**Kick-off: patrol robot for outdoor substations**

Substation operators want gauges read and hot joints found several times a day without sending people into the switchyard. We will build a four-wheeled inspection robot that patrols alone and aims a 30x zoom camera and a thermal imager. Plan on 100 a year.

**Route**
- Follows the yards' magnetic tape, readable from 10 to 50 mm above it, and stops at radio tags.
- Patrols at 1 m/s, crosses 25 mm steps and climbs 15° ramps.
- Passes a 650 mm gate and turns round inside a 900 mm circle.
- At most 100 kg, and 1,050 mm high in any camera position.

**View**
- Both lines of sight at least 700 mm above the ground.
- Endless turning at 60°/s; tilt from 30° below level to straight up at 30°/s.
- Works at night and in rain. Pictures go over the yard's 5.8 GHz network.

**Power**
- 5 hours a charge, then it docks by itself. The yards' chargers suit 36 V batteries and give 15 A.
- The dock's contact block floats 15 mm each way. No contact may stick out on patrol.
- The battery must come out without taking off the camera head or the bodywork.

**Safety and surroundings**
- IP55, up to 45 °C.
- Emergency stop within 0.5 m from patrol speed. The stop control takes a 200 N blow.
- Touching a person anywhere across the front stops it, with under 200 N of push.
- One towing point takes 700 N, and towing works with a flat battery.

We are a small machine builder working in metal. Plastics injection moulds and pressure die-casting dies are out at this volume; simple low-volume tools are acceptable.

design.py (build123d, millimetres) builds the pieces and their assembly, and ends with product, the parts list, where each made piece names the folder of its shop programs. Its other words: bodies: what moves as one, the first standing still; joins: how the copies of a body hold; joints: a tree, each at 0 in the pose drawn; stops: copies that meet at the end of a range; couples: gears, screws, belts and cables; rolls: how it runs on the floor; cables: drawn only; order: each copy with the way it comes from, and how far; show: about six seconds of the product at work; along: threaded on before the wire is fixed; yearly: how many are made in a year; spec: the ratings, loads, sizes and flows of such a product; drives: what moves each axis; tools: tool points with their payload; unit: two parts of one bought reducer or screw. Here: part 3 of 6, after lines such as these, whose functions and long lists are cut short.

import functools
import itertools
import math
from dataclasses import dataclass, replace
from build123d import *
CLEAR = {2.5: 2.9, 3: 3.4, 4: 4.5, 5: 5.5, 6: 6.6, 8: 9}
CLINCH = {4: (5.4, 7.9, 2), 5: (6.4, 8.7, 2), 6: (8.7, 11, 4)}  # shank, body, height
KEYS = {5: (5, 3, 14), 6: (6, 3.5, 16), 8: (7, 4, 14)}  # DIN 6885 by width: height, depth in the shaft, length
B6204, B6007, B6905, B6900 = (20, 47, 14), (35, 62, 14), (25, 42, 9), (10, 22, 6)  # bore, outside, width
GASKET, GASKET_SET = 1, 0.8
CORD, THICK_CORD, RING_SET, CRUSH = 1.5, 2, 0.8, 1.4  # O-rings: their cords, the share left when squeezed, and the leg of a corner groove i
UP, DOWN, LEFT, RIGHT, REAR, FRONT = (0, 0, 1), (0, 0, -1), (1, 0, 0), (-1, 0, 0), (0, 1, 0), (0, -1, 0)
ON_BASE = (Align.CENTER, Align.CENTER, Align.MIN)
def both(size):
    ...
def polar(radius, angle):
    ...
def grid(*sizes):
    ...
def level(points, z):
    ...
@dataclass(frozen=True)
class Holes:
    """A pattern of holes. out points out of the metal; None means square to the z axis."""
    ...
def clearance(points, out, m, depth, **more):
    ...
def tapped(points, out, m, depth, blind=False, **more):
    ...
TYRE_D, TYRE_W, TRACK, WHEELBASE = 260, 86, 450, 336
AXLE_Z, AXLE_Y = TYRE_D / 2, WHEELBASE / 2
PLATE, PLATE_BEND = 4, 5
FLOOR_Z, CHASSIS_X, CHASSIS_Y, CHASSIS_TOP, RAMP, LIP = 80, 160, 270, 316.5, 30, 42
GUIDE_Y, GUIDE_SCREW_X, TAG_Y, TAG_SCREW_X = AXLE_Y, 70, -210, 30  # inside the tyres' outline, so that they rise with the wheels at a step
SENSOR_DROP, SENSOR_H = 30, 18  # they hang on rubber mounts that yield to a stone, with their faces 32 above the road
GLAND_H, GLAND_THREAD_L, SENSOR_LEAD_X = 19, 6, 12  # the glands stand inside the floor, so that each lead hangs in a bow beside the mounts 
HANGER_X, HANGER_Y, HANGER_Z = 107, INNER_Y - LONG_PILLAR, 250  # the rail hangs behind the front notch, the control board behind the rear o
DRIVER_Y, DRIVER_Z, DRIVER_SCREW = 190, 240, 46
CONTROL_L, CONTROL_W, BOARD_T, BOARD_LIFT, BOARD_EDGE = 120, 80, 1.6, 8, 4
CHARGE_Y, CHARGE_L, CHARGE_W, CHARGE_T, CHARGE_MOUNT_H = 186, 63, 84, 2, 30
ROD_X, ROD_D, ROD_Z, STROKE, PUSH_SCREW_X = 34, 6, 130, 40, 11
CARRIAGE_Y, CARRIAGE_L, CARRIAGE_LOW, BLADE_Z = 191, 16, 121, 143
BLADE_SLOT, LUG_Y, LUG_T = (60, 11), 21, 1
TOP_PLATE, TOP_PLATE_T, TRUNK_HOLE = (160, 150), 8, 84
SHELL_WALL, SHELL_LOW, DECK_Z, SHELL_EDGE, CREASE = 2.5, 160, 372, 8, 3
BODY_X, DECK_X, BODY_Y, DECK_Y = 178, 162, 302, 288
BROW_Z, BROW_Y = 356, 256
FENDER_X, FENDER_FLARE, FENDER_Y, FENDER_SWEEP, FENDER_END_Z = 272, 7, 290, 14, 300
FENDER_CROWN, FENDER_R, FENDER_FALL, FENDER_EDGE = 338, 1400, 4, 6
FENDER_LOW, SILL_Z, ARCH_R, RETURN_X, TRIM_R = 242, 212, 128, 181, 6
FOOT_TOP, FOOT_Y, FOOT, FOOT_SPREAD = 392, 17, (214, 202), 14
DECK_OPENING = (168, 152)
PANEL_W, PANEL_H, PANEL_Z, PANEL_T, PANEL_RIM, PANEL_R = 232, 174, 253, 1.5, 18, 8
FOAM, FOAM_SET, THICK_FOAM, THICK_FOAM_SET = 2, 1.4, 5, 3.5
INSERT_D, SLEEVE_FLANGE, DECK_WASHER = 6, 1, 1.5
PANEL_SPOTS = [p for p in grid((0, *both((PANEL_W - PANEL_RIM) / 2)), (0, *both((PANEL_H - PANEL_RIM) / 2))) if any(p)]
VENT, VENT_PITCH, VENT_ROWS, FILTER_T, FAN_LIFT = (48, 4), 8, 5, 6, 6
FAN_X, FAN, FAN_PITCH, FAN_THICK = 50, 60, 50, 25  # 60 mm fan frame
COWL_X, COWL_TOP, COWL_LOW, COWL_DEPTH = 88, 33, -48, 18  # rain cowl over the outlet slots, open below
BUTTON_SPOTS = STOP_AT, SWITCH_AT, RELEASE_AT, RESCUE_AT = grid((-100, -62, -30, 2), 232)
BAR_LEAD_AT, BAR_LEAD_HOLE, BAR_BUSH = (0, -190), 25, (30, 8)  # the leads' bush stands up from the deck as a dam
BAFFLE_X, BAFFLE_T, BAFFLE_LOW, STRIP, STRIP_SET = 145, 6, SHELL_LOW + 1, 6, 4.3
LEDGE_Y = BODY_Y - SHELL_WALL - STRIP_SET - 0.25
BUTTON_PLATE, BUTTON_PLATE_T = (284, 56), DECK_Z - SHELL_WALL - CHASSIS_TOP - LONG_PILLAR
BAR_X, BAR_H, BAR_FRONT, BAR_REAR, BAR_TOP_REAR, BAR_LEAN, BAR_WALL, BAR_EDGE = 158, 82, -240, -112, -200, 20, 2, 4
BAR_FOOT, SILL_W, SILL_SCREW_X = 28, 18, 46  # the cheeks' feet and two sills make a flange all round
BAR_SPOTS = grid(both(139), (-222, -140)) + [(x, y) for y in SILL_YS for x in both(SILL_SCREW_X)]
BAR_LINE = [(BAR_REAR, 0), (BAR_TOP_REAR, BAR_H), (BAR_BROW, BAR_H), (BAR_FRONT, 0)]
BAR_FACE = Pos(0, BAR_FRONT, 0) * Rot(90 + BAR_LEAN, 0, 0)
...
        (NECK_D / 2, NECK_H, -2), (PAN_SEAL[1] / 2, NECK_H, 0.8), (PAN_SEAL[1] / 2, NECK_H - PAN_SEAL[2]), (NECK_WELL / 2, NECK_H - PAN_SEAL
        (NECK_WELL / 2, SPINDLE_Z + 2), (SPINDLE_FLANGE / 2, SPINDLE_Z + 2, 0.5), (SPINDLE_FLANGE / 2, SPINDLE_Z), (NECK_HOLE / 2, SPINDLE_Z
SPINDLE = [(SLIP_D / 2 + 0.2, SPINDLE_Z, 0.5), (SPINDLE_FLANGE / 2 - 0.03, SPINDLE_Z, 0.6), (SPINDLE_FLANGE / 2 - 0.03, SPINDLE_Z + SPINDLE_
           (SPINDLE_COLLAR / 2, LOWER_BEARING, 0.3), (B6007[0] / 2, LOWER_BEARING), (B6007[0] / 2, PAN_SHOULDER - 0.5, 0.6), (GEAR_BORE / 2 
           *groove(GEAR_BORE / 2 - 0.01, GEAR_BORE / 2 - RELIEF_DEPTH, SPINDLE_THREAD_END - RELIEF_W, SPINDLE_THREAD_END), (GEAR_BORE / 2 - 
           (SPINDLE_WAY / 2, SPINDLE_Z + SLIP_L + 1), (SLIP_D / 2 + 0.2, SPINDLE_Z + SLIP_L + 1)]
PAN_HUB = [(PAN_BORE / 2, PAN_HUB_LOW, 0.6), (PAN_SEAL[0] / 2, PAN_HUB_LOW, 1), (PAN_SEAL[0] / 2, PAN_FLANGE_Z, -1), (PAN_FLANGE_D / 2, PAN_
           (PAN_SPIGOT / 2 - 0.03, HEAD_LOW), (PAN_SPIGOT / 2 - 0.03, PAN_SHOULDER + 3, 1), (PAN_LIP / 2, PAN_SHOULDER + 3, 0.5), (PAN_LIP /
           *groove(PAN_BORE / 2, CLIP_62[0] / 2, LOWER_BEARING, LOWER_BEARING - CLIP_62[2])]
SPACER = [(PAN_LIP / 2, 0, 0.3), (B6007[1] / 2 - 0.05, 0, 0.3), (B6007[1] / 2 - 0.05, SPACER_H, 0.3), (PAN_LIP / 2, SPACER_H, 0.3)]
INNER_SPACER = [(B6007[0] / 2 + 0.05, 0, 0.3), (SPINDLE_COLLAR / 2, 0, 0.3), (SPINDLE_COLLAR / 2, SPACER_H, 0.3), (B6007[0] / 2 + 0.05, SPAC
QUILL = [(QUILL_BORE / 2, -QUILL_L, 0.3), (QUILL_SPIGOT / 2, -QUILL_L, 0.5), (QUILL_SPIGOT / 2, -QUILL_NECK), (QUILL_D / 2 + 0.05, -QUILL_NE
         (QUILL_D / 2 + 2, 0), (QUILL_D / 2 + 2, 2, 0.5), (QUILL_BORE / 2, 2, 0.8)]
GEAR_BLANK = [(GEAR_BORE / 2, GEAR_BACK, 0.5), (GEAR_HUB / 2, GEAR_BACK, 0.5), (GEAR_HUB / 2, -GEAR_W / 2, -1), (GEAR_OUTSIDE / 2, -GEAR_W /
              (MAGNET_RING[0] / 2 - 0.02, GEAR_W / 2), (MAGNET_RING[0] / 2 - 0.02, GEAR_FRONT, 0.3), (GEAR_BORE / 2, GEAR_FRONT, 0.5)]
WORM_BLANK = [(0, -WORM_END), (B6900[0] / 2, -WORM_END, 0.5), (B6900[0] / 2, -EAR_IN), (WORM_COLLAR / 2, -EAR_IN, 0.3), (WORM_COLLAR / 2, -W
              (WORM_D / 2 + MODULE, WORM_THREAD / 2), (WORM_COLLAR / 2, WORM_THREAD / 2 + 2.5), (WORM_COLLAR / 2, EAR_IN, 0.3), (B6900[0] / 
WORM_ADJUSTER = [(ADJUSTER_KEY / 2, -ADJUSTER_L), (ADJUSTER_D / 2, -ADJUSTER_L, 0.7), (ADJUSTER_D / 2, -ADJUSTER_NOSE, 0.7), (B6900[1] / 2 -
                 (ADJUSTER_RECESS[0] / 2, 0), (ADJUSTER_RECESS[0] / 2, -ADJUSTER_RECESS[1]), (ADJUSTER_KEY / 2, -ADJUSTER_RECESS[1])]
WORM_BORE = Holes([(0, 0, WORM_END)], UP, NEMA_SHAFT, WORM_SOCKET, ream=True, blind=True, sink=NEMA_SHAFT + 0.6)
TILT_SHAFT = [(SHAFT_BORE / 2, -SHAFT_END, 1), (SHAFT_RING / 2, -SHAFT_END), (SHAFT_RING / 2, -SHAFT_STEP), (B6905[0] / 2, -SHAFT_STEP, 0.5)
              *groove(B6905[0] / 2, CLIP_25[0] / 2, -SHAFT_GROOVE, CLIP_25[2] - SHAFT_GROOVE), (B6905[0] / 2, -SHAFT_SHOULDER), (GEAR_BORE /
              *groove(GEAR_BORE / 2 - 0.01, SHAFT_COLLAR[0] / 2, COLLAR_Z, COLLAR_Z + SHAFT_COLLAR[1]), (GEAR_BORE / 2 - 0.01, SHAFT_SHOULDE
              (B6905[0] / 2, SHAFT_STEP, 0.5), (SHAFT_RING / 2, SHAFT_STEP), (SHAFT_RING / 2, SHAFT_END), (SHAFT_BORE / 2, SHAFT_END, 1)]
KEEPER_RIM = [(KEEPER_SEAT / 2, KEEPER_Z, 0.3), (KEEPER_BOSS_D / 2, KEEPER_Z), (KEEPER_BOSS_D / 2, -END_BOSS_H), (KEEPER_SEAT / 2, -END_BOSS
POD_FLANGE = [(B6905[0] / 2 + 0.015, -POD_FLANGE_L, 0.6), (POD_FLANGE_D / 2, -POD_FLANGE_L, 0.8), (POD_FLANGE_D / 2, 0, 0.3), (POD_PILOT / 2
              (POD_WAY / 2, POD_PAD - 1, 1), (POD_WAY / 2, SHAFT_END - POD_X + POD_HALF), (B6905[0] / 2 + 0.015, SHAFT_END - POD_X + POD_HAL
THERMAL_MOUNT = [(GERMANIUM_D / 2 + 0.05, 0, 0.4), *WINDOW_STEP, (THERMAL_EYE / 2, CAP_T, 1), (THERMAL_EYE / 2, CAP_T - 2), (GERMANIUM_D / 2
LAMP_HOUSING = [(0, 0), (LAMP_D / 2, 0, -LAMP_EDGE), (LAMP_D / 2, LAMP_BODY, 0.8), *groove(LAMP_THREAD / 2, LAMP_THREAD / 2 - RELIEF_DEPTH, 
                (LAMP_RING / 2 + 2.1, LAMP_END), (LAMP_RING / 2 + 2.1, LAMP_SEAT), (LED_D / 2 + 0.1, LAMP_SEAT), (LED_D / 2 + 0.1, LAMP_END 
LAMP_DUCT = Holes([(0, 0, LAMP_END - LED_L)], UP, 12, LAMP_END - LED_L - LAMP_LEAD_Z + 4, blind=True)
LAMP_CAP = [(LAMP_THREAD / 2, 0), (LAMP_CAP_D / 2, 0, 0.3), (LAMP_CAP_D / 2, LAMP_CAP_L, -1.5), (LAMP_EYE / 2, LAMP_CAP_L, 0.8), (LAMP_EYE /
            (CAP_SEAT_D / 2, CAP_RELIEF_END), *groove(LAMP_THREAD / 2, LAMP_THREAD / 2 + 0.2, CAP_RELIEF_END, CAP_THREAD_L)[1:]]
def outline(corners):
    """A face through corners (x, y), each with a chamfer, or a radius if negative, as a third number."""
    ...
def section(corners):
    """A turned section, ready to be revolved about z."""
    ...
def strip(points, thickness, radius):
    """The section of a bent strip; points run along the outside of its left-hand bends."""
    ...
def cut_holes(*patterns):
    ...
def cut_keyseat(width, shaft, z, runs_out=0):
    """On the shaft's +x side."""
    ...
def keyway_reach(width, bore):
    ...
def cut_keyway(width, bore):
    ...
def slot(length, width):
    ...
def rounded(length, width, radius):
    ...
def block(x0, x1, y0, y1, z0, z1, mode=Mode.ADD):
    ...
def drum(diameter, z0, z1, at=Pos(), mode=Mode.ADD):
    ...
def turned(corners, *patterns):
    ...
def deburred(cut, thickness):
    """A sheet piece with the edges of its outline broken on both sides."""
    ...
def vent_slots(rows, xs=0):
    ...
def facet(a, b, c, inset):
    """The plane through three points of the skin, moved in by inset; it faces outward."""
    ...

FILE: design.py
@functools.cache
def skin(inset, low=SHELL_LOW):
    """Body, fenders and the pedestal's foot as one solid, inset inside the outer surface, down to low."""
    with BuildPart() as body:
        block(-400, 400, -400, 400, low, DECK_Z - inset)
        for s in both(1):
            split(bisect_by=facet((s * BODY_X, 0, SHELL_LOW), (s * BODY_X, 1, SHELL_LOW), (s * DECK_X, 0, DECK_Z), inset), keep=Keep.BOTTOM)
            split(bisect_by=facet((0, s * BODY_Y, SHELL_LOW), (1, s * BODY_Y, SHELL_LOW), (0, s * DECK_Y, DECK_Z), inset), keep=Keep.BOTTOM)
        split(bisect_by=facet((0, -DECK_Y - 1, BROW_Z), (1, -DECK_Y - 1, BROW_Z), (0, -BROW_Y, DECK_Z), inset), keep=Keep.BOTTOM)
        fillet([e for e in body.edges() if e.center().Z > low + 1], SHELL_EDGE - inset)
    root = DECK_X - 20
    with BuildPart() as fender:
        block(root, 400, -400, 400, low, DECK_Z)
        drum(2 * (FENDER_R - inset), -400, 400, Pos(DECK_X, 0, FENDER_CROWN) * Rot(0, FENDER_FALL, 0) * Pos(0, 0, -FENDER_R) * Rot(0, 90, 0), Mode.INTERSECT)
        split(bisect_by=facet((FENDER_X, 0, FENDER_END_Z), (FENDER_X, 1, FENDER_END_Z), (FENDER_X + FENDER_FLARE, 0, SHELL_LOW), inset), keep=Keep.BOTTOM)
        for s in both(1):
            split(bisect_by=facet((DECK_X, s * (FENDER_Y - FENDER_SWEEP), FENDER_END_Z), (FENDER_X, s * FENDER_Y, FENDER_END_Z),
                                  (FENDER_X, s * (FENDER_Y + FENDER_FLARE), SHELL_LOW), inset), keep=Keep.BOTTOM)
        fillet([e for e in fender.edges() if e.center().Z > low + 1 and e.center().X > root + 1], FENDER_EDGE - inset)
    with BuildPart() as foot:
        block(-200, 200, -200, 200, DECK_Z - 10, FOOT_TOP - inset)
        for s in both(1):
            x, y = s * FOOT[0] / 2, FOOT_Y + s * FOOT[1] / 2
            split(bisect_by=facet((x, 0, FOOT_TOP), (x, 1, FOOT_TOP), (x + s * FOOT_SPREAD, 0, DECK_Z), inset), keep=Keep.BOTTOM)
            split(bisect_by=facet((0, y, FOOT_TOP), (1, y, FOOT_TOP), (0, y + s * FOOT_SPREAD, DECK_Z), inset), keep=Keep.BOTTOM)
        fillet([e for e in foot.edges() if e.center().Z > DECK_Z - 9], FENDER_EDGE - inset)
    with BuildPart() as whole:
        add(fender.part)
        mirror(about=Plane.YZ)
        add([body.part, foot.part])
        creases = [e for e in whole.edges(Select.NEW) if abs(e.center().X) > root and e.center().Z > low + 1]
        fillet(creases, CREASE + inset)
    return whole.part


def fender_waste_side():
    """What is trimmed from a fender's flank, seen from the side."""
    with BuildSketch() as waste:
        with Locations((0, FENDER_LOW)):
            Rectangle(800, 200, align=(Align.CENTER, Align.MAX))
        with Locations((0, SILL_Z)):
            Rectangle(WHEELBASE, 100, align=(Align.CENTER, Align.MIN), mode=Mode.SUBTRACT)
        with Locations(grid(both(AXLE_Y), AXLE_Z)):
            Circle(ARCH_R)
        fillet([v for v in waste.vertices() if AXLE_Z < v.Y and abs(v.X) < BODY_Y], TRIM_R)
    return waste.sketch


def fender_waste_end():
    """The same, seen from the front."""
    return outline([(RETURN_X, 0), (400, 0), (400, FENDER_LOW), (RETURN_X, FENDER_LOW, -TRIM_R)])


def panel_opening():
    return Pos(0, PANEL_Z) * rounded(PANEL_W - 2 * PANEL_RIM, PANEL_H - 2 * PANEL_RIM, 10)


@functools.cache
def make_shell():
    with BuildPart() as waste:
        extrude(Plane.YZ.offset(RETURN_X + 2 * TRIM_R) * fender_waste_side(), 200)
        for y in (BODY_Y - 40, -BODY_Y - 40):
            extrude(Plane.XZ.offset(y) * fender_waste_end(), 80)
    with BuildPart() as shell:
        add(skin(0))
        add(skin(SHELL_WALL), mode=Mode.SUBTRACT)
        add([waste.part, mirror(waste.part, Plane.YZ, mode=Mode.PRIVATE)], mode=Mode.SUBTRACT)
        extrude(Plane.XZ * panel_opening(), 400, both=True, mode=Mode.SUBTRACT)
        extrude(Pos(0, 0, DECK_Z) * rounded(*DECK_OPENING, 8), 40, mode=Mode.SUBTRACT)
        cut_holes(DECK_SCREWS, TAIL_SCREWS, DECK_BAR_HOLES, *DECK_WAYS, *PANEL_INSERTS)
    return shell.part


def make_button_plate():
    """Carries a blow on the stop button to the chassis."""
    with BuildPart() as plate:
        extrude(Pos(0, STOP_AT[1]) * rounded(*BUTTON_PLATE, 8), -BUTTON_PLATE_T)
        cut_holes(*BUTTON_PLATE_HOLES)
    return plate.part


def front_panel():
    with BuildPart() as panel:
        extrude(rounded(PANEL_W, PANEL_H, PANEL_R), PANEL_T)
        cut_holes(PANEL_HOLES)
    return panel.part


def make_front_panel():
    return deburred(front_panel(), PANEL_T)


def service_door():
    with BuildPart() as door:
        add(front_panel())
        extrude(vent_slots(VENT_ROWS, both(FAN_X)), PANEL_T, mode=Mode.SUBTRACT)
        cut_holes(FAN_POSTS, REAR_SONAR_WAY)
    return door.part


def make_service_door():
    return deburred(service_door(), PANEL_T)


def make_vent_cowl():
    line = [(COWL_X, 0), (COWL_X, COWL_DEPTH), (-COWL_X, COWL_DEPTH), (-COWL_X, 0)]
    with BuildPart() as cowl:
        extrude(Plane.XZ.offset(-COWL_TOP) * strip(line, PANEL_T, PANEL_T), COWL_TOP - COWL_LOW, dir=FRONT)
    return cowl.part


def make_cowl_roof():
    with BuildPart() as roof:
        extrude(outline([(COWL_X, 0), (COWL_X, COWL_DEPTH, -2 * PANEL_T), (-COWL_X, COWL_DEPTH, -2 * PANEL_T), (-COWL_X, 0)]), PANEL_T)
    return roof.part


def make_vent_filter():
    with BuildPart() as mat:
        extrude(rounded(2 * FAN_X + FAN + 8, FAN + 8, 6), FILTER_T)
        cut_holes(replace(FAN_POSTS, points=level(FAN_POSTS.points, FILTER_T), depth=FILTER_T))
    return mat.part


def make_panel_gasket():
    with BuildPart() as gasket:
        with BuildSketch():
            RectangleRounded(PANEL_W, PANEL_H, PANEL_R)
            RectangleRounded(PANEL_W - 2 * PANEL_RIM, PANEL_H - 2 * PANEL_RIM, 10, mode=Mode.SUBTRACT)
        extrude(amount=FOAM)
        cut_holes(Holes(level(PANEL_SPOTS, FOAM), UP, INSERT_D + 0.5, FOAM))
    return gasket.part


def flank(gap):
    """The shell's inside, seen from the side, less a gap all round and less the chassis."""
    foot = (BODY_Y + (BODY_Y - DECK_Y), 2 * SHELL_LOW - DECK_Z)
    with BuildSketch() as shape:
        add(outline([foot, (DECK_Y, DECK_Z, -SHELL_EDGE), (-BROW_Y, DECK_Z, -SHELL_EDGE), (-DECK_Y - 1, BROW_Z, -SHELL_EDGE), (-foot[0], foot[1])]))
        offset(amount=-SHELL_WALL - gap)
        Rectangle(2 * CHASSIS_Y, 2 * CHASSIS_TOP, mode=Mode.SUBTRACT)
        Rectangle(4 * BODY_Y, 2 * BAFFLE_LOW, mode=Mode.SUBTRACT)
    return shape.sketch


def make_side_baffle():
    """Closes the gap between a side plate and the shell; its edge carries a foam strip."""
    with BuildPart() as baffle:
        extrude(flank(STRIP_SET), BAFFLE_T, dir=UP)
    return baffle.part


def make_end_baffle():
    with BuildPart() as baffle:
        block(-BAFFLE_X, BAFFLE_X, CHASSIS_Y, LEDGE_Y, 0, BAFFLE_T)
    return baffle.part


def make_bar_gasket():
    with BuildPart() as gasket:
        extrude(Pos(0, (BAR_FRONT + BAR_REAR) / 2) * rounded(2 * BAR_X, BAR_REAR - BAR_FRONT, 2), FOAM)
        cut_holes(replace(DECK_BAR_HOLES, points=level(BAR_SPOTS, FOAM)), Holes(level([BAR_LEAD_AT], FOAM), UP, BAR_BUSH[0] + 1, FOAM))
    return gasket.part


def make_pedestal_gasket():
    with BuildPart() as gasket:
        with BuildSketch():
            with Locations((0, (PEDESTAL_HEEL - PEDESTAL_Y) / 2)):
                RectangleRounded(2 * PEDESTAL_FOOT_X + 1, PEDESTAL_Y + PEDESTAL_HEEL + 1, PEDESTAL_R)
            RectangleRounded(*DECK_OPENING, 8, mode=Mode.SUBTRACT)
        extrude(amount=THICK_FOAM)
    return gasket.part


def sensor_bar():
    heel = Vector(BAR_LINE[0]) + (Vector(BAR_LINE[1]) - Vector(BAR_LINE[0])).normalized() * 2
    with BuildPart() as bar:
        extrude(Plane.YZ * strip([(heel.X, heel.Y), *BAR_LINE[1:]], BAR_WALL, BAR_EDGE - BAR_WALL), BAR_X, both=True)
        with BuildSketch(Plane(BAR_FACE)):
            with Locations(grid(both(SONAR_X), SONAR_UP)):
                Circle(SONAR_THREAD / 2 + 0.25)
            with Locations((0, EYE_UP)):
                Circle(EYE_THREAD / 2 + 0.25)
            with Locations(grid(both(PILOT_X), PILOT_UP)):
                Circle(PILOT_D / 2 + 0.1)
        extrude(amount=-BAR_WALL, mode=Mode.SUBTRACT)
    return bar.part


def make_sensor_bar():
    return deburred(sensor_bar(), BAR_WALL)


def make_left_cheek():
    """Closes the bar's end, and has a foot for the screws."""
    with BuildSketch(Plane.YZ) as inside:
        add(outline([(*p, -BAR_EDGE) if p[1] else p for p in BAR_LINE]))
        offset(amount=-BAR_WALL)
        with Locations((0, BAR_EDGE)):
            Rectangle(600, 20, align=(Align.CENTER, Align.MAX), mode=Mode.SUBTRACT)
    heel = inside.sketch.bounding_box().max.Y
    with BuildPart() as cheek:
        extrude(Plane.XZ.offset(-heel) * strip([(BAR_X - BAR_FOOT, 0), (BAR_X, 0), (BAR_X, 2 * BAR_EDGE)], BAR_WALL, BAR_EDGE - BAR_WALL), heel - BAR_FRONT - 2.5, dir=FRONT)
        block(0, BAR_X, BAR_FRONT, BAR_REAR, BAR_EDGE, BAR_H, Mode.SUBTRACT)
        extrude(Pos(BAR_X, 0, 0) * inside.sketch, BAR_WALL, dir=RIGHT)
        cut_holes(BAR_NUTS)
    return cheek.part


def make_right_cheek():
    with BuildPart() as cheek:
        add(mirror(make_left_cheek(), Plane.YZ, mode=Mode.PRIVATE))
    return cheek.part


def make_bar_sill():
    with BuildPart() as sill:
        Box(2 * (BAR_X - BAR_FOOT), SILL_W, BAR_WALL, align=ON_BASE)
        cut_holes(SILL_NUTS)
    return sill.part


def make_sensor_bezel():
    return turned(SONAR_BEZEL)


def pedestal_half(keep):
    with BuildPart() as mast:
        with BuildSketch(Plane.XY.offset(PEDESTAL_LOW)):
            with Locations((0, -PEDESTAL_Y)):
                Rectangle(2 * PEDESTAL_FOOT_X, PEDESTAL_Y + PEDESTAL_HEEL, align=(Align.CENTER, Align.MIN))
        with BuildSketch(Plane.XY.offset(LID_Z)):
            Rectangle(2 * PEDESTAL_TOP_X, 2 * PEDESTAL_Y)
        loft(ruled=True)
        fillet([e for e in mast.edges() if e.bounding_box().size.Z > 1], PEDESTAL_R)
        split(bisect_by=Plane.XZ, keep=keep)
    outside = [f for f in mast.faces() if abs(f.normal_at().Z) < 0.9 and abs(f.center().Y) > 1]
    with BuildPart() as half:
        add(Solid.thicken(Shell(outside), -PEDESTAL_T))
    return half.part


def make_pedestal_front():  # two halves with a dressed weld
    return pedestal_half(Keep.TOP)


def make_pedestal_back():
    return pedestal_half(Keep.BOTTOM)


def make_pedestal_lid():
    with BuildPart() as lid:
        with BuildSketch():
            RectangleRounded(2 * PEDESTAL_TOP_X, 2 * PEDESTAL_Y, PEDESTAL_R)
            Circle(TRUNK_HOLE / 2, mode=Mode.SUBTRACT)
        extrude(amount=PEDESTAL_T)
        cut_holes(replace(PLINTH_HOLES, points=level(PLINTH_HOLES.points, PEDESTAL_T)))
    return lid.part


# ---------------------------------------------------------------- wheel drive


def make_axle_housing():
    return turned(AXLE_HOUSING, HOUSING_HOLES, REDUCER_HOLES)


def make_axle():
    with BuildPart() as axle:
        revolve(section(AXLE))
        cut_keyseat(5, STUB_D, STUB_KEY_Z, -1)
        cut_keyseat(6, B6204[0], HUB_KEY_Z, 1)
        cut_holes(AXLE_TAP)
    return axle.part


def make_coupling():
    with BuildPart() as coupling:
        revolve(section(COUPLING))
        cut_keyway(5, STUB_D)
    return coupling.part


def valve_notch():
    return Rot(0, 0, VALVE_ANGLE) * Pos(BEAD_D / 2, 0, VALVE_Z - VALVE_NOTCH / 2) * slot(BEAD_D - 2 * VALVE_R + VALVE_NOTCH, VALVE_NOTCH)


def make_wheel_hub():
    with BuildPart() as hub:
        revolve(section(HUB))
        cut_keyway(6, B6204[0])
        extrude(valve_notch(), RIM_HALF, mode=Mode.SUBTRACT)
        cut_holes(HUB_TAPS)
    return hub.part


def make_axle_washer():
    return turned(AXLE_WASHER)

def make_inner_rim():
    with BuildPart() as rim:
        revolve(section(INNER_RIM))
        extrude(valve_notch(), RIM_HALF, mode=Mode.SUBTRACT)
        cut_holes(WEB_HOLES, RIM_HOLES)
    return rim.part


def rim_windows():
    with BuildSketch() as spoke:
        SlotArc(Edge.make_three_point_arc(*SPOKE_LINE), SPOKE_W)
    with BuildSketch() as windows:
        Circle(WINDOW_D / 2)
        Circle(BOSS_D / 2, mode=Mode.SUBTRACT)
        with PolarLocations(0, SPOKES):
            add(spoke.sketch, mode=Mode.SUBTRACT)
        fillet([v for v in windows.vertices() if abs(v.Y) > 1e-6], WINDOW_R)
    return windows.sketch


def make_outer_rim():
    with BuildPart() as rim:
        revolve(section(OUTER_RIM))
        extrude(rim_windows(), RIM_OUT, dir=UP, mode=Mode.SUBTRACT)
        cut_holes(RIM_TAPS)
    return rim.part


# ---------------------------------------------------------------- worm set


def tooth_gap(flare):
    """The gap between two involute teeth, on +x in the wheel's middle plane; flare widens it on each side."""
    slope = math.atan(math.tan(math.radians(PRESSURE)) / math.cos(math.radians(HELIX)))
    base, root, tip = GEAR_D / 2 * math.cos(slope), GEAR_D / 2 - 1.25 * MODULE, GEAR_OUTSIDE / 2 + 0.1

    def half(radius):
        roll = math.acos(base / radius)
        return math.degrees(math.pi / TEETH / 2 + (BACKLASH + 2 * flare) / GEAR_D - math.tan(slope) + slope + math.tan(roll) - roll)

    rise, fall = ([polar(r, s * half(r)) for r in (root, GEAR_D / 2, tip)] for s in (-1, 1))
    with BuildSketch() as gap:
        with BuildLine():
            ThreePointArc(*rise)
            Line(rise[2], fall[2])
            ThreePointArc(*fall[::-1])
            Line(fall[0], rise[0])
        make_face()
    return gap.sketch.face()


@functools.cache
def make_worm_wheel():
    """A throated wheel: each gap curves round the worm and widens toward the faces, so that the flanks bear along a line."""
    hob = Axis((GEAR_D / 2 + HOB_R, 0, 0), REAR)
    sections = [tooth_gap(GAP_FLARE * share**2).rotate(hob, GAP_WRAP * share) for share in (-1, -0.5, 0, 0.5, 1)]
    with BuildPart() as gap:
        loft(sections)
    with BuildPart() as wheel:
        revolve(section(GEAR_BLANK))
        Torus(CENTRES, THROAT_R, mode=Mode.SUBTRACT)
        with PolarLocations(0, TEETH):
            add(gap.part, rotation=(-HELIX, 0, 0), mode=Mode.SUBTRACT)
        cut_keyway(GEAR_KEY, GEAR_BORE)
        cut_holes(GEAR_SET_TAP)
    return wheel.part


def worm_gap(radius):
    """Width of the thread's groove along the axis."""
    return WORM_LEAD / 2 + BACKLASH + 2 * (radius - WORM_D / 2) * math.tan(math.radians(PRESSURE))


@functools.cache
def make_worm():
    root, over = WORM_D / 2 - 1.2 * MODULE, WORM_D / 2 + 1.3 * MODULE
    gap = section([(root, -worm_gap(root) / 2), (over, -worm_gap(over) / 2), (over, worm_gap(over) / 2), (root, worm_gap(root) / 2)])
    with BuildPart() as one_turn:
        sweep(gap, Edge.make_helix(WORM_LEAD, WORM_LEAD, WORM_D / 2), is_frenet=True)
    with BuildPart() as worm:
        revolve(section(WORM_BLANK))
        for k in range(-5, 4):
            with Locations((0, 0, (k + 0.5) * WORM_LEAD)):
                add(one_turn.part, mode=Mode.SUBTRACT)
        cut_holes(WORM_BORE, WORM_SET_TAP)
    return worm.part


def bracket_plan():
    return outline([(-EAR_FAR, -BRACKET_HALF, -1), (EAR_OUT, -BRACKET_HALF, -1), (EAR_OUT, BRACKET_HALF, -1), (EAR_IN, BRACKET_HALF), (EAR_IN, BRACKET_BACK, -BRACKET_R),
                    (-EAR_IN, BRACKET_BACK, -BRACKET_R), (-EAR_IN, BRACKET_HALF), (-EAR_FAR, BRACKET_HALF, -1)])


def make_worm_bracket():
    with BuildPart() as bracket:
        extrude(Pos(0, 0, BRACKET_LOW) * bracket_plan(), BRACKET_HALF - BRACKET_LOW)
        block(-EAR_IN, EAR_IN, -BRACKET_HALF, BRACKET_HALF, BRACKET_LOW + BRACKET_BASE, BRACKET_HALF, Mode.SUBTRACT)
        drum(WORM_SEAT, -EAR_FAR, EAR_OUT, Rot(0, 90, 0), Mode.SUBTRACT)
        chamfer(bracket.edges().filter_by(GeomType.CIRCLE).filter_by(lambda e: e.radius > BRACKET_R).sort_by(Axis.X)[-1], 0.4)
        cut_holes(STEPPER_HOLES, DRIVER_WAYS, ADJUSTER_TAP, BRACKET_TAPS, BRACKET_DOWELS, EAR_TAPS)
    return bracket.part


def make_worm_adjuster():
    with BuildPart() as adjuster:
        revolve(section(WORM_ADJUSTER))
        hexagon(ADJUSTER_KEY, -ADJUSTER_L, 0, Mode.SUBTRACT)
    return adjuster.part


def sensor_plate(with_arm):
    with BuildPart() as plate:
        with BuildSketch() as shape:
            with Locations((0, 4)):
                RectangleRounded(2 * EAR_OUT, 24, 3)
            if with_arm:
                SlotCenterPoint((0, CENTRES - 14), (0, CENTRES), 22)
                fillet([v for v in shape.vertices() if abs(v.Y - 16) < 0.01 and abs(v.X) < 12], 4)
        extrude(amount=SENSOR_PLATE_T)
        cut_holes(SENSOR_PLATE_HOLES, READER_HOLES, *[QUILL_HOLE] * with_arm)
    return plate.part


def make_pan_sensor_plate():
    return sensor_plate(True)


def make_tilt_sensor_plate():
    return sensor_plate(False)


# ---------------------------------------------------------------- pan joint


def make_plinth():
    return turned(PLINTH, PLINTH_HOLES, PLINTH_SIDE_TAPS)


def make_neck():
    return turned(NECK, NECK_HOLES, NECK_SIDE_HOLES, GREASE_TAP, GREASE_WAY)


def make_pan_spindle():
    with BuildPart() as spindle:
        revolve(section(SPINDLE))
        cut_keyseat(GEAR_KEY, GEAR_BORE, PAN_GEAR_Z + GEAR_KEY_Z)
        cut_holes(SPINDLE_TAPS, SLIP_TAPS)
    return spindle.part


def make_pan_hub():
    return turned(PAN_HUB, PAN_HUB_HOLES)


def make_bearing_spacer():
    return turned(SPACER)


def make_inner_spacer():
    """Carries the lock nut's force from one inner ring to the other, past the balls."""
    return turned(INNER_SPACER)


def make_cable_quill():
    return turned(QUILL)


# ---------------------------------------------------------------- head


def keyhole(inset=0, floor=0):
    """The head's outline: a barrel on a box."""
    with BuildSketch() as shape:
        with Locations(Rot(0, 0, -90)):
            Circle(BARREL_R - inset)
        with Locations((0, HEAD_BASE + floor)):
            Rectangle(2 * (BOX_Y - inset), -HEAD_BASE - floor, align=(Align.CENTER, Align.MIN))
        fillet(shape.vertices().group_by(Axis.Y)[1], HEAD_BLEND + inset)
        fillet(shape.vertices().group_by(Axis.Y)[0], HEAD_EDGE)
    return shape.sketch


def head_room(pad=HEAD_PAD_Z):
    """The housing's inside, between its screw ribs and over the pad of the pan bracket."""
    with BuildSketch() as room:
        add(keyhole(HEAD_WALL, HEAD_FLOOR))
        with Locations(RIB_SPOTS):
            Circle(RIB_R, mode=Mode.SUBTRACT)
        fillet([v for v in room.vertices() if any(abs(math.dist((v.X, v.Y), p) - RIB_R) < 0.01 for p in RIB_SPOTS) and math.hypot(v.X, v.Y) > BARREL_R - HEAD_WALL - 0.01], 3)
        if pad:
            with Locations((sum(HEAD_PAD_Y) / 2, HEAD_PAD_Z - 2)):
                Trapezoid(HEAD_PAD_Y[1] - HEAD_PAD_Y[0] + 7, pad - HEAD_PAD_Z + 2, 30, align=(Align.CENTER, Align.MIN), mode=Mode.SUBTRACT)
    return room.sketch


def make_head_housing():
    with BuildPart() as housing:
        extrude(Plane.YZ * keyhole(), HOUSING_X, both=True)
        extrude(Plane.YZ * head_room(), HOUSING_X, both=True, mode=Mode.SUBTRACT)
        cut_holes(Holes([(0, 0, HEAD_BASE)], DOWN, PAN_SPIGOT, HEAD_FLOOR_T, sink=PAN_SPIGOT + 2 * CRUSH * THICK_CORD), HEAD_HUB_TAPS, HEAD_BRACKET_HOLES, HEAD_BRACKET_DOWELS,
                  *HEAD_END_TAPS, *HEAD_DOWELS)
    return housing.part


def make_head_gasket():
    with BuildPart() as gasket:
        extrude(keyhole(), GASKET)
        extrude(head_room(None), GASKET, dir=UP, mode=Mode.SUBTRACT)
        cut_holes(Holes(level(END_SPOTS + DOWEL_SPOTS, GASKET), UP, 4.2, GASKET))
    return gasket.part


def end_plate(boss, seat, depth, *patterns):
    with BuildPart() as plate:
        extrude(keyhole(), END_T)
        chamfer(plate.faces().sort_by(Axis.Z)[-1].edges(), 0.4)
        drum(boss, -END_BOSS_H, 0)
        drum(TILT_SEAL[1], -END_BOSS_H, END_T, mode=Mode.SUBTRACT)
        drum(seat, -END_BOSS_H, depth - END_BOSS_H, mode=Mode.SUBTRACT)
        mouths = plate.edges().filter_by(GeomType.CIRCLE).filter_by(lambda e: e.radius in (seat / 2, TILT_SEAL[1] / 2)).sort_by(Axis.Z)
        chamfer([mouths[0], mouths[-1]], 0.4)
        cut_holes(END_HOLES, END_DOWELS, *patterns)
    return plate.part


def make_drive_end_plate():
    with BuildPart() as plate:
        add(end_plate(KEEPER_BOSS_D, TILT_BORE, B6905[2], END_BRACKET_HOLES, END_BRACKET_DOWELS, KEEPER_TAPS))
        revolve(section(KEEPER_RIM))
    return plate.part


def make_bearing_keeper():
    with BuildPart() as keeper:
        with BuildSketch():
            Circle(KEEPER_D / 2)
            Circle(KEEPER_BORE / 2, mode=Mode.SUBTRACT)
        extrude(amount=KEEPER_T)
        cut_holes(KEEPER_HOLES)
    return keeper.part


def make_board_end_plate():
    return end_plate(END_BOSS_D, FLOAT_BORE, B6905[2] + WAVE_SPRING[2], END_BOARD_TAPS, END_LIMIT_TAPS, END_STOP_HOLES)


def make_tilt_shaft():
    with BuildPart() as shaft:
        revolve(section(TILT_SHAFT))
        cut_keyseat(GEAR_KEY, GEAR_BORE, GEAR_KEY_Z - TILT_GEAR_X)
        extrude(Plane((0, 0, 0), x_dir=UP, z_dir=LEFT) * slot(*SHAFT_WINDOW), GEAR_BORE, mode=Mode.SUBTRACT)
        for z, d in ((-SET_SCREW_X, B6905[0]), (SET_SCREW_X, B6905[0]), (TRIP_X, GEAR_BORE)):
            block(d / 2 - SHAFT_FLAT[1], d, -d, d, z - SHAFT_FLAT[0] / 2, z + SHAFT_FLAT[0] / 2, Mode.SUBTRACT)
    return shaft.part


def trip_plan():
    with BuildSketch() as shape:
        Circle(TRIP_D / 2)
        add(outline([(0, -TRIP_W / 2), (TRIP_REACH, -TRIP_W / 2, -2), (TRIP_REACH, TRIP_W / 2, -2), (0, TRIP_W / 2)]))
        fillet([v for v in shape.vertices() if 0 < v.X < TRIP_D / 2], TRIP_R)
    return shape.sketch


def make_trip_ring():
    with BuildPart() as ring:
        extrude(trip_plan(), TRIP_T)
        drum(GEAR_BORE + 0.4, 0, TRIP_T, mode=Mode.SUBTRACT)
        cut_holes(TRIP_SET_TAP)
    return ring.part


def make_head_board():
    with BuildPart() as board:
        Box(HEAD_BOARD_L, HEAD_BOARD_W, BOARD_T, align=ON_BASE)
        cut_holes(HEAD_BOARD_HOLES)
    return board.part


# ---------------------------------------------------------------- pods


def pod_outline():
    with BuildSketch() as shape:
        add(outline([(POD_HALF, POD_R), (-POD_HALF, POD_R), (-POD_HALF, POD_KNEE, -2 * POD_EDGE), (-POD_CHIN, POD_LOW, -POD_EDGE), (POD_CHIN, POD_LOW, -POD_EDGE), (POD_HALF, POD_KNEE, -2 * POD_EDGE)]))
        with BuildSketch(mode=Mode.INTERSECT):
            Circle(POD_R)
            Rectangle(2 * POD_R, -2 * POD_LOW, align=(Align.CENTER, Align.MAX))
    return shape.sketch


def pod_room():
    """The tube's inside, between pads and screw ribs."""
    with BuildSketch() as room:
        add(pod_outline())
        offset(amount=-POD_WALL)
        with Locations(grid(both(POD_HALF), 0)):
            RectangleRounded(2 * POD_PAD, POD_PAD_H, 2, mode=Mode.SUBTRACT)
        with Locations((0, POD_LOW)):
            Rectangle(2 * POD_HALF, 2 * POD_PAD, mode=Mode.SUBTRACT)
        with Locations(*POD_SPOTS, (0, POD_R - 6)):
            Circle(POD_RIB_R, mode=Mode.SUBTRACT)
    return room.sketch.faces().sort_by(SortBy.AREA)[-1]


def pod_tube(side):
    with BuildPart() as tube:
        extrude(Pos(0, 0, TUBE_REAR) * pod_outline(), TUBE_FRONT - TUBE_REAR, dir=UP)
        extrude(Pos(0, 0, TUBE_REAR) * pod_room(), TUBE_FRONT - TUBE_REAR, dir=UP, mode=Mode.SUBTRACT)
        cut_holes(*TUBE_END_TAPS, HOOD_TAPS, LAMP_TAPS, LAMP_WAY, SHELF_POST_HOLES, *tube_side_holes(side))
    return tube.part


def make_camera_tube():
    return pod_tube(1)


def make_thermal_tube():
    return pod_tube(-1)


def make_pod_flange():
    return turned(POD_FLANGE, POD_FLANGE_HOLES, POD_SET_TAPS)


def make_pod_gasket():
    with BuildPart() as gasket:
        extrude(pod_outline(), GASKET, dir=UP)
        extrude(pod_room(), GASKET, dir=UP, mode=Mode.SUBTRACT)
        cut_holes(Holes(level(POD_SPOTS, GASKET), UP, 3.2, GASKET))
    return gasket.part


def pod_cap():
    with BuildPart() as cap:
        extrude(pod_outline(), CAP_T, dir=UP)
        fillet(cap.faces().sort_by(Axis.Z)[-1].edges(), CAP_EDGE)
        cut_holes(CAP_HOLES)
    return cap.part


def make_rear_cap():
    return pod_cap()


def bezel(*patterns):
    with BuildPart() as front:
        add(pod_cap())
        drum(WINDOW, 0, CAP_T, mode=Mode.SUBTRACT)
        cut_holes(Holes([(0, 0, 0)], DOWN, WINDOW_FLANGE, CAP_T - WINDOW_LIP, sink=WINDOW_FLANGE + 0.8), RETAINER_TAPS, *patterns)
    return front.part


def make_camera_bezel():
    return bezel(WIPER_WAY, WIPER_HOLES)


def make_thermal_bezel():
    return bezel()


def make_thermal_mount():
    return turned(THERMAL_MOUNT)


def make_camera_bracket():
    heel = SHELF_Y - RETAINER_T
    with BuildPart() as bracket:
        extrude(Plane.YZ * strip([(heel, -SHELF_L), (heel, 0), (0, 0)][::-1], RETAINER_T, RETAINER_T), SHELF_W / 2, both=True)
        with BuildSketch(Plane.XY.offset(-RETAINER_T)):
            Circle(RETAINER_D / 2)
            with Locations((0, SHELF_Y + RETAINER_T + 2)):
                Rectangle(RETAINER_D, 20, align=(Align.CENTER, Align.MAX), mode=Mode.SUBTRACT)
            with Locations((WIPER_AT[0] - 7.5, WIPER_AT[1] - 3)):
                RectangleRounded(30, 20, 2, mode=Mode.SUBTRACT)
        extrude(amount=RETAINER_T)
        drum(RETAINER_HOLE, -RETAINER_T, 0, mode=Mode.SUBTRACT)
        cut_holes(RETAINER_HOLES, CAMERA_HOLES, CODEC_HOLES, SHELF_POSTS)
    return bracket.part


def hood(side):
    """side: which way along x the tilt shaft lies."""
    with BuildPart() as form:
        drum(2 * HOOD_R, HOOD_REAR, HOOD_TIP + 10, Rot(0, 0, -90))
        extrude(Plane.YZ * outline([(HOOD_LOW, HOOD_REAR), (HOOD_R + 1, HOOD_REAR), (HOOD_R + 1, HOOD_TIP), (HOOD_LOW, HOOD_CHEEK, -12)]), HOOD_R + 1, both=True, mode=Mode.INTERSECT)
        drum(2 * HOOD_NOTCH, 0, side * 2 * HOOD_R, Rot(0, 90, 0), Mode.SUBTRACT)
        for z in HOOD_SCREWS:
            drum(CLEAR[4], 0, 2 * HOOD_R, Pos(0, 0, z) * Rot(-90, 0, 0), Mode.SUBTRACT)
    with BuildPart() as shade:
        add(Solid.thicken(form.faces().filter_by(GeomType.CYLINDER).sort_by(SortBy.AREA)[-1], HOOD_T))
    return shade.part


def make_camera_hood():
    return deburred(hood(1), HOOD_T)


def make_thermal_hood():
    return deburred(hood(-1), HOOD_T)


def make_lamp_housing():
    with BuildPart() as lamp:
        revolve(section(LAMP_HOUSING))
        block(-LAMP_D, LAMP_D, LAMP_FLAT, LAMP_D, 0, LAMP_BODY, Mode.SUBTRACT)
        cut_holes(LAMP_DUCT, LAMP_HOLES, LAMP_LEAD)
    return lamp.part


def make_lamp_cap():
    return turned(LAMP_CAP)

def make_wiper_arm():
    crest, pin, side = WIPER_KNEE + WIPER_RISE / math.tan(math.radians(WIPER_RAMP)), WIPER_PIN_Z - WIPER_Z, YOKE_W / 2 + WIPER_T
    leaf = [(0, 0), (WIPER_KNEE, 0), (crest, WIPER_RISE), (WIPER_REACH + YOKE_L / 2, WIPER_RISE)]
    yoke = [(side, pin - 2.2), (side, WIPER_RISE + WIPER_T), (-side, WIPER_RISE + WIPER_T), (-side, pin - 2.2)]
    with BuildPart() as arm:
        extrude(Plane.XZ * strip(leaf, WIPER_T, WIPER_BEND), WIPER_W / 2, both=True)
        extrude(Plane.YZ.offset(WIPER_REACH) * strip(yoke, WIPER_T, WIPER_BEND), YOKE_L / 2, both=True)
        drum(10, 0, WIPER_T)
        with BuildSketch():
            Circle(2.05)
            with Locations((1.55, 0)):
                Rectangle(2, 5, align=(Align.MIN, Align.CENTER), mode=Mode.SUBTRACT)
        extrude(amount=WIPER_T, mode=Mode.SUBTRACT)
        drum(WIPER_PIN[0] + 0.2, -side, side, Pos(WIPER_REACH, 0, pin) * Rot(90, 0, 0), Mode.SUBTRACT)
    return arm.part


def make_blade_holder():
    with BuildPart() as holder:
        with BuildSketch():
            RectangleRounded(WIPER_L, HOLDER_T, 1)
            RectangleRounded(YOKE_L, HOLDER_HOLE.depth, 1)
        extrude(amount=HOLDER_T)
        cut_holes(HOLDER_HOLE)
    return holder.part


def make_wiper_blade():
    with BuildPart() as blade:
        extrude(Plane.YZ * outline(WIPER_LIP), WIPER_L / 2, both=True)
    return blade.part


# ---------------------------------------------------------------- standard parts

HEADS = {"ISO4762": {2.5: (4.5, 2.5, 2), 3: (5.5, 3, 2.5), 4: (7, 4, 3), 5: (8.5, 5, 4), 6: (10, 6, 5), 8: (13, 8, 6)},
         "ISO7380": {3: (5.7, 1.65, 2), 4: (7.6, 2.2, 2.5), 5: (9.5, 2.75, 3)},
         "ISO10642": {3: (6.72, 0, 2), 4: (8.96, 0, 2.5), 5: (11.2, 0, 3), 6: (13.44, 0, 4)},
         "ISO4026": {3: (3, 0, 1.5), 4: (4, 0, 2), 6: (6, 0, 3)}}  # across, high, key


def hexagon(across, z0, z1, mode=Mode.ADD):
    extrude(Pos(0, 0, z0) * outline([polar(across / math.sqrt(3), 60 * k) for k in range(6)]), z1 - z0, mode=mode)


@functools.cache
def make_screw(standard, d, length):
    wide, high, key = HEADS[standard][d]
    r, w = d / 2, wide / 2
    head = {"ISO4762": [(r, 0), (w, 0), (w, high, 0.1 * high)], "ISO10642": [(r, r - w), (w, 0)], "ISO4026": [(r, 0)],
            "ISO7380": [(r, 0), (w, 0), (w, 0.15 * high), (0.8 * w, 0.62 * high, -high), (0.42 * wide / 2 + 0.2, high)]}[standard]
    with BuildPart() as screw:
        revolve(section([(0, -length), (r, -length, 0.12 * d), *head, (0, high)]))
        hexagon(key, high - 0.36 * d, high, Mode.SUBTRACT)
    return screw.part


def make_ring(bore, outside, width):
    return turned([(bore / 2, 0), (outside / 2, 0), (outside / 2, width), (bore / 2, width)])


def race(bearing):
    return bearing[0] + 0.32 * (bearing[1] - bearing[0])


def ball_track(r, width):
    return [(r, width / 2 - 1.2), (r - 1, width / 2 - 0.6), (r - 1, width / 2 + 0.6), (r, width / 2 + 1.2)]


def make_inner_ring(bearing):
    r, (_, _, width) = bearing[0] / 2, bearing
    return turned([(r, 0, 0.3), (race(bearing) / 2, 0), *ball_track(race(bearing) / 2, width), (race(bearing) / 2, width), (r, width, 0.3)])


def make_outer_ring(bearing):
    inside, (_, outside, width) = race(bearing) / 2 + 0.3, bearing
    land = outside / 2 - 0.14 * (outside - bearing[0])
    return turned([(inside, 0.3), (land, 0.3), (land, 0), (outside / 2, 0, 0.3), (outside / 2, width, 0.3), (land, width), (land, width - 0.3), (inside, width - 0.3), *ball_track(inside, width)[::-1]])


def make_lip_seal(shaft, outside, width):
    r, big = shaft / 2, outside / 2
    return turned([(r, 1), (r + 1.5, 0.5), (r + 1.5, width - 1.5), (big - 1.5, width - 1.5), (big - 1.5, 0), (big, 0, 0.4), (big, width), (r + 0.5, width)])


def make_circlip(clip):
    with BuildPart() as ring:
        drum(clip[0], 0, clip[1])
        drum(clip[0] - 8, 0, clip[1], mode=Mode.SUBTRACT)
        block(0, clip[0], -5, 5, 0, clip[1], Mode.SUBTRACT)
    return ring.part


def make_tilt_circlip():
    with BuildPart() as ring:
        drum(CLIP_25_D, 0, CLIP_25[1])
        drum(CLIP_25[0], 0, CLIP_25[1], mode=Mode.SUBTRACT)
        block(0, CLIP_25_D, -1.5, 1.5, 0, CLIP_25[1], Mode.SUBTRACT)
    return ring.part


def make_o_ring(bore, cord):
    with BuildPart() as ring:
        Torus((bore + cord) / 2, cord / 2)
    return ring.part


def make_key(width):
    with BuildPart() as key:
        extrude(slot(KEYS[width][2], width), KEYS[width][0])
    return key.part


def make_square_key(width):
    with BuildPart() as key:
        Box(KEYS[width][2], width, KEYS[width][0], align=ON_BASE)
    return key.part


def make_dowel(d, length):
    return turned([(0, 0), (d / 2, 0, 0.1 * d), (d / 2, length, 0.1 * d), (0, length)])


def make_disc(d, thickness):
    return turned([(0, 0), (d / 2, 0, 0.2), (d / 2, thickness, 0.2), (0, thickness)])


def make_clinch_nut(m):
    shank, body, high = CLINCH[m]
    return turned([(m / 2, -0.9), (shank / 2, -0.9), (shank / 2, 0), (body / 2, 0), (body / 2, high), (m / 2, high)])


def make_nut(m, across, high):
    with BuildPart() as nut:
        hexagon(across, 0, high)
        drum(m, 0, high, mode=Mode.SUBTRACT)
    return nut.part


def make_pillar(m, across, high, stud):
    with BuildPart() as pillar:
        hexagon(across, 0, high)
        drum(m, -stud, 0)
        drum(m, high - 2 * m, high, mode=Mode.SUBTRACT)
    return pillar.part


def mount_taps(m, high):
    return [tapped([(0, 0, z)], way, m, m + 2) for z, way in ((0, DOWN), (high, UP))]


def make_rubber_mount(m, d, high):
    return turned([(0, 0), (d / 2, 0), (d / 2, 1.5), (d / 2 - 1, high / 2), (d / 2, high - 1.5), (d / 2, high), (0, high)], *mount_taps(m, high))


def make_spacer(m, across, high):
    with BuildPart() as spacer:
        hexagon(across, 0, high)
        cut_holes(*mount_taps(m, high))
    return spacer.part


def make_gland():
    with BuildPart() as gland:
        revolve(section([(0, -GLAND_THREAD_L), (6, -GLAND_THREAD_L, 0.6), (6, 8), (7, 8), (7, GLAND_H, -4), (0, GLAND_H)]))
        for z0, z1 in ((0, 4), (8, 14)):
            hexagon(15, z0, z1)
        drum(3.6, -GLAND_THREAD_L, GLAND_H, mode=Mode.SUBTRACT)
    return gland.part


def make_drain():
    with BuildPart() as drain:
        drum(DRAIN_TAPS.d, -PLATE, 0)
        hexagon(12, 0, 5)
        drum(3, -PLATE, 3.5, mode=Mode.SUBTRACT)
        drum(2, -7, 7, Pos(0, 0, 2.2) * Rot(90, 0, 0), Mode.SUBTRACT)
    return drain.part


def make_bar_bush():
    (wide, high), r = BAR_BUSH, 1.02 * BAR_LEAD_HOLE / 2
    return turned([(BAR_LEAD_D / 2, -SHELL_WALL - 2), (r, -SHELL_WALL - 2, 0.6), (r, 0), (wide / 2, 0), (wide / 2, 2), (r - 1, 3), (r - 1, high), (BAR_LEAD_D / 2, high, 1)])


def make_panel_insert():
    """It stands proud of the shell, and the panel is screwed down on it."""
    return turned([(2, -6), (4.5, -6), (4.5, -SHELL_WALL), (INSERT_D / 2 + 0.1, -SHELL_WALL), (INSERT_D / 2 + 0.1, FOAM_SET, 0.2), (2, FOAM_SET)])


def make_sleeve(m, d, length, flange):
    """A flanged compression limiter; z = 0 is under its flange."""
    return turned([(m / 2 + 0.15, -length), (d / 2, -length), (d / 2, 0), (flange / 2, 0), (flange / 2, SLEEVE_FLANGE), (m / 2 + 0.15, SLEEVE_FLANGE)])


def make_lock_nut_m4():
    with BuildPart() as nut:  # ISO 10511
        hexagon(7, 0, 3.2)
        revolve(section([(0, 0), (3.3, 0), (3.3, 5, 0.5), (0, 5)]))
        drum(4, 0, 5, mode=Mode.SUBTRACT)
    return nut.part


def make_cable_lug():
    with BuildPart() as lug:
        extrude(Pos(0, 1.5) * rounded(7, 11, 3), LUG_T)
        drum(4.6, 0, 10, Pos(0, 5.5))
        drum(3.2, 0, LUG_T, mode=Mode.SUBTRACT)
    return lug.part


def make_side_seal():
    with BuildPart() as seal:
        extrude(flank(STRIP_SET - STRIP), BAFFLE_T, dir=UP)
        add(make_side_baffle(), mode=Mode.SUBTRACT)
    return seal.part


def make_end_seal():
    with BuildPart() as seal:
        block(-BAFFLE_X, BAFFLE_X, LEDGE_Y, LEDGE_Y + STRIP, 0, BAFFLE_T)
    return seal.part


def make_cable_bush(hole, length, bore=None):
    r, inside = 1.03 * hole / 2, (bore or hole - 2) / 2
    return turned([(inside, -length), (r, -length, 0.4), (r, 0), (r + 2, 0), (r + 2, 1.2, 0.4), (inside, 1.2)])


def make_lock_nut():
    with BuildPart() as nut:
        revolve(section([(GEAR_BORE / 2, 0), (22.5, 0, 0.5), (22.5, 7, 1.5), (GEAR_BORE / 2, 7)]))
        for k in range(4):
            with Locations(Rot(0, 0, 90 * k)):
                block(20.5, 23, -2.5, 2.5, 0, 7, Mode.SUBTRACT)
    return nut.part


def make_tow_eye():
    with BuildPart() as eye:
        drum(8, -13, 0)
        revolve(section([(0, 0), (10, 0), (10, 3), (6, 7), (0, 7)]))
        with Locations(Pos(0, 0, 18.5) * Rot(90, 0, 0)):
            Torus(14, 4)
    return eye.part


# ---------------------------------------------------------------- bought units, to their catalogue outlines


def make_tyre():
    seat, lip, top, half = 0.978 * BEAD_D / 2, RIM_D / 2, TYRE_D / 2, TYRE_W / 2
    bead = RIM_HALF - RIM_LIP
    with BuildSketch(Plane.XZ) as casing:
        with BuildLine():
            Polyline((seat + 8, bead - 8), (seat, bead - 8), (seat, bead - 1.5), (seat + 1.5, bead), (lip + 0.5, bead))
            ThreePointArc((lip + 0.5, bead), (98, half), (119, half - 6))
            ThreePointArc((119, half - 6), (125.5, half - 14), (top - 2, half - 22))
            ThreePointArc((top - 2, half - 22), (top - 0.5, half / 4), (top, 0))
            Line((top, 0), (top - 9, 0))
            ThreePointArc((top - 9, 0), (top - 12, half - 20), (110, half - 9))
            ThreePointArc((110, half - 9), (92, half - 6), (seat + 8, bead - 8))
        make_face()
        mirror(about=Plane.XZ)
        with Locations(grid(top, (0, *both(14)))):
            Rectangle(8, 3, mode=Mode.SUBTRACT)
    with BuildPart() as tyre:
        revolve(casing.sketch)
        with Locations([Rot(0, 0, (k + (s > 0) / 2) * 360 / TREAD_BLOCKS) * Pos(top - 3, 0, s * (half - 11)) * Rot(0, -s * 38, 0) for k in range(TREAD_BLOCKS) for s in both(1)]):
            Box(13, 3.5, 30, mode=Mode.SUBTRACT)
        revolve(section([(seat, 7 - bead), (seat + 3, 7 - bead), (seat + 3, bead - 7), (seat, bead - 7)]))  # the tube, where it lies on the rim
        with BuildLine() as stem:
            FilletPolyline(*[(*polar(r, VALVE_ANGLE), z - WHEEL_MID) for r, z in ((BEAD_D / 2 + 1, VALVE_Z), (VALVE_R, VALVE_Z), (VALVE_R, RIM_OUT - 1))], radius=6)
        with BuildSketch(Plane(stem.wire() @ 0, z_dir=stem.wire() % 0)):
            Circle(VALVE_NOTCH / 2 - 0.2)
        sweep()
    return tyre.part


def add_key(z):
    extrude(Plane((SHAFT_60 / 2 - KEYS[5][1], 0, z), x_dir=UP, z_dir=LEFT) * slot(20, 5), KEYS[5][0])


def make_reducer_case():
    half, upright = FLANGE_60 / 2, Pos(0, 0, BEVEL_Z) * Rot(-90, 0, 0)
    with BuildPart() as case:
        extrude(rounded(FLANGE_60, FLANGE_60, 4), -10)
        drum(PILOT_60 - 0.04, 0, 3)
        drum(FLANGE_60 - 1, BEVEL_Z, -10)
        extrude(Pos(0, 0, BEVEL_Z) * rounded(FLANGE_60, FLANGE_60, 4), half, both=True)
        drum(FLANGE_60 - 4, 0, ADAPTER_Y, upright)
        extrude(upright * Pos(0, 0, ADAPTER_Y) * rounded(FLANGE_60, FLANGE_60, 4), -10)
        drum(17.1, BEVEL_Z - 6, 3, mode=Mode.SUBTRACT)
        drum(26, 9, ADAPTER_Y, upright, Mode.SUBTRACT)
        drum(PILOT_60, ADAPTER_Y - 3.5, ADAPTER_Y, upright, Mode.SUBTRACT)
        cut_holes(REDUCER_TAPS, ADAPTER_TAPS)
    return case.part


def make_reducer_output():
    with BuildPart() as shaft:
        revolve(section([(0, BEVEL_Z - 5.5), (8.5, BEVEL_Z - 5.5), (8.5, 4), (SHAFT_60 / 2 - 0.01, 4), (SHAFT_60 / 2 - 0.01, 25, 0.5), (0, 25)]))
        add_key(14.5)
    return shaft.part


def make_reducer_input():
    with BuildPart() as sleeve:
        drum(25.9, 9.5 - ADAPTER_Y, -4)
        drum(SHAFT_60, -30, 0, mode=Mode.SUBTRACT)
        block(0, keyway_reach(5, SHAFT_60), -2.5, 2.5, -30, 0, Mode.SUBTRACT)
    return sleeve.part


def make_motor_case():
    with BuildPart() as case:
        extrude(rounded(FLANGE_60, FLANGE_60, 4), MOTOR_HOLES.depth)
        drum(PILOT_60 - 0.04, -3, 0)
        with BuildSketch():
            RegularPolygon(FLANGE_60 / 2, 8, major_radius=False, rotation=22.5)
        extrude(amount=MOTOR_L - 24)
        revolve(section([(0, 0), (28, 0), (28, MOTOR_L, -3), (0, MOTOR_L)]))
        for z in (42, 100):
            block(26, 41, -11, 11, z - 7, z + 7)
        drum(SHAFT_60 + 0.1, -3, MOTOR_L - 10, mode=Mode.SUBTRACT)
        cut_holes(MOTOR_HOLES)
    return case.part


def make_motor_shaft():
    with BuildPart() as shaft:
        drum(SHAFT_60, -28, MOTOR_L - 10.5)
        add_key(-16)
    return shaft.part


DRIVER_TAPS = tapped(grid(both(DRIVER_SCREW), 0, 0), DOWN, 4, 8)
COMPUTER_TAPS, UNIT_TAPS = (tapped(level(spots, 0), DOWN, 4, 8) for spots in (COMPUTER_SPOTS, UNIT_SPOTS))
GUIDE_EYES, TAG_EYES = (clearance(grid(both(x), 0, -SENSOR_H), DOWN, 5, SENSOR_H, counterbore=(9.5, 8)) for x in (GUIDE_SCREW_X, TAG_SCREW_X))
PUSH_TAPS, PUSH_TIP = tapped(grid(both(PUSH_SCREW_X), 0, 0), UP, 3, 8), tapped([(0, 0, CARRIAGE_Y - CHARGE_Y)], UP, 4, 12)
RAIL_HOLES = clearance(grid(both(HANGER_X), 0, 0), DOWN, 5, 1)
DUCT_HOLES = clearance(level(TRAY_DUCT_HOLES.points, 1.2), UP, 4, 1.2)
LIMIT_HOLE = clearance([(LIMIT_SCREW_R, 0, -END_BOSS_H)], DOWN, 3, END_BOSS_H, counterbore=(5.8, 1))


def make_servo_driver():
    with BuildPart() as driver:
        extrude(rounded(110, 72, 3), 10)
        extrude(rounded(104, 72, 3), 26)
        with GridLocations(9, 0, 7, 1), Locations((0, 0, 26)):
            Box(4, 56, 8, mode=Mode.SUBTRACT)
        cut_holes(DRIVER_TAPS)
    return driver.part
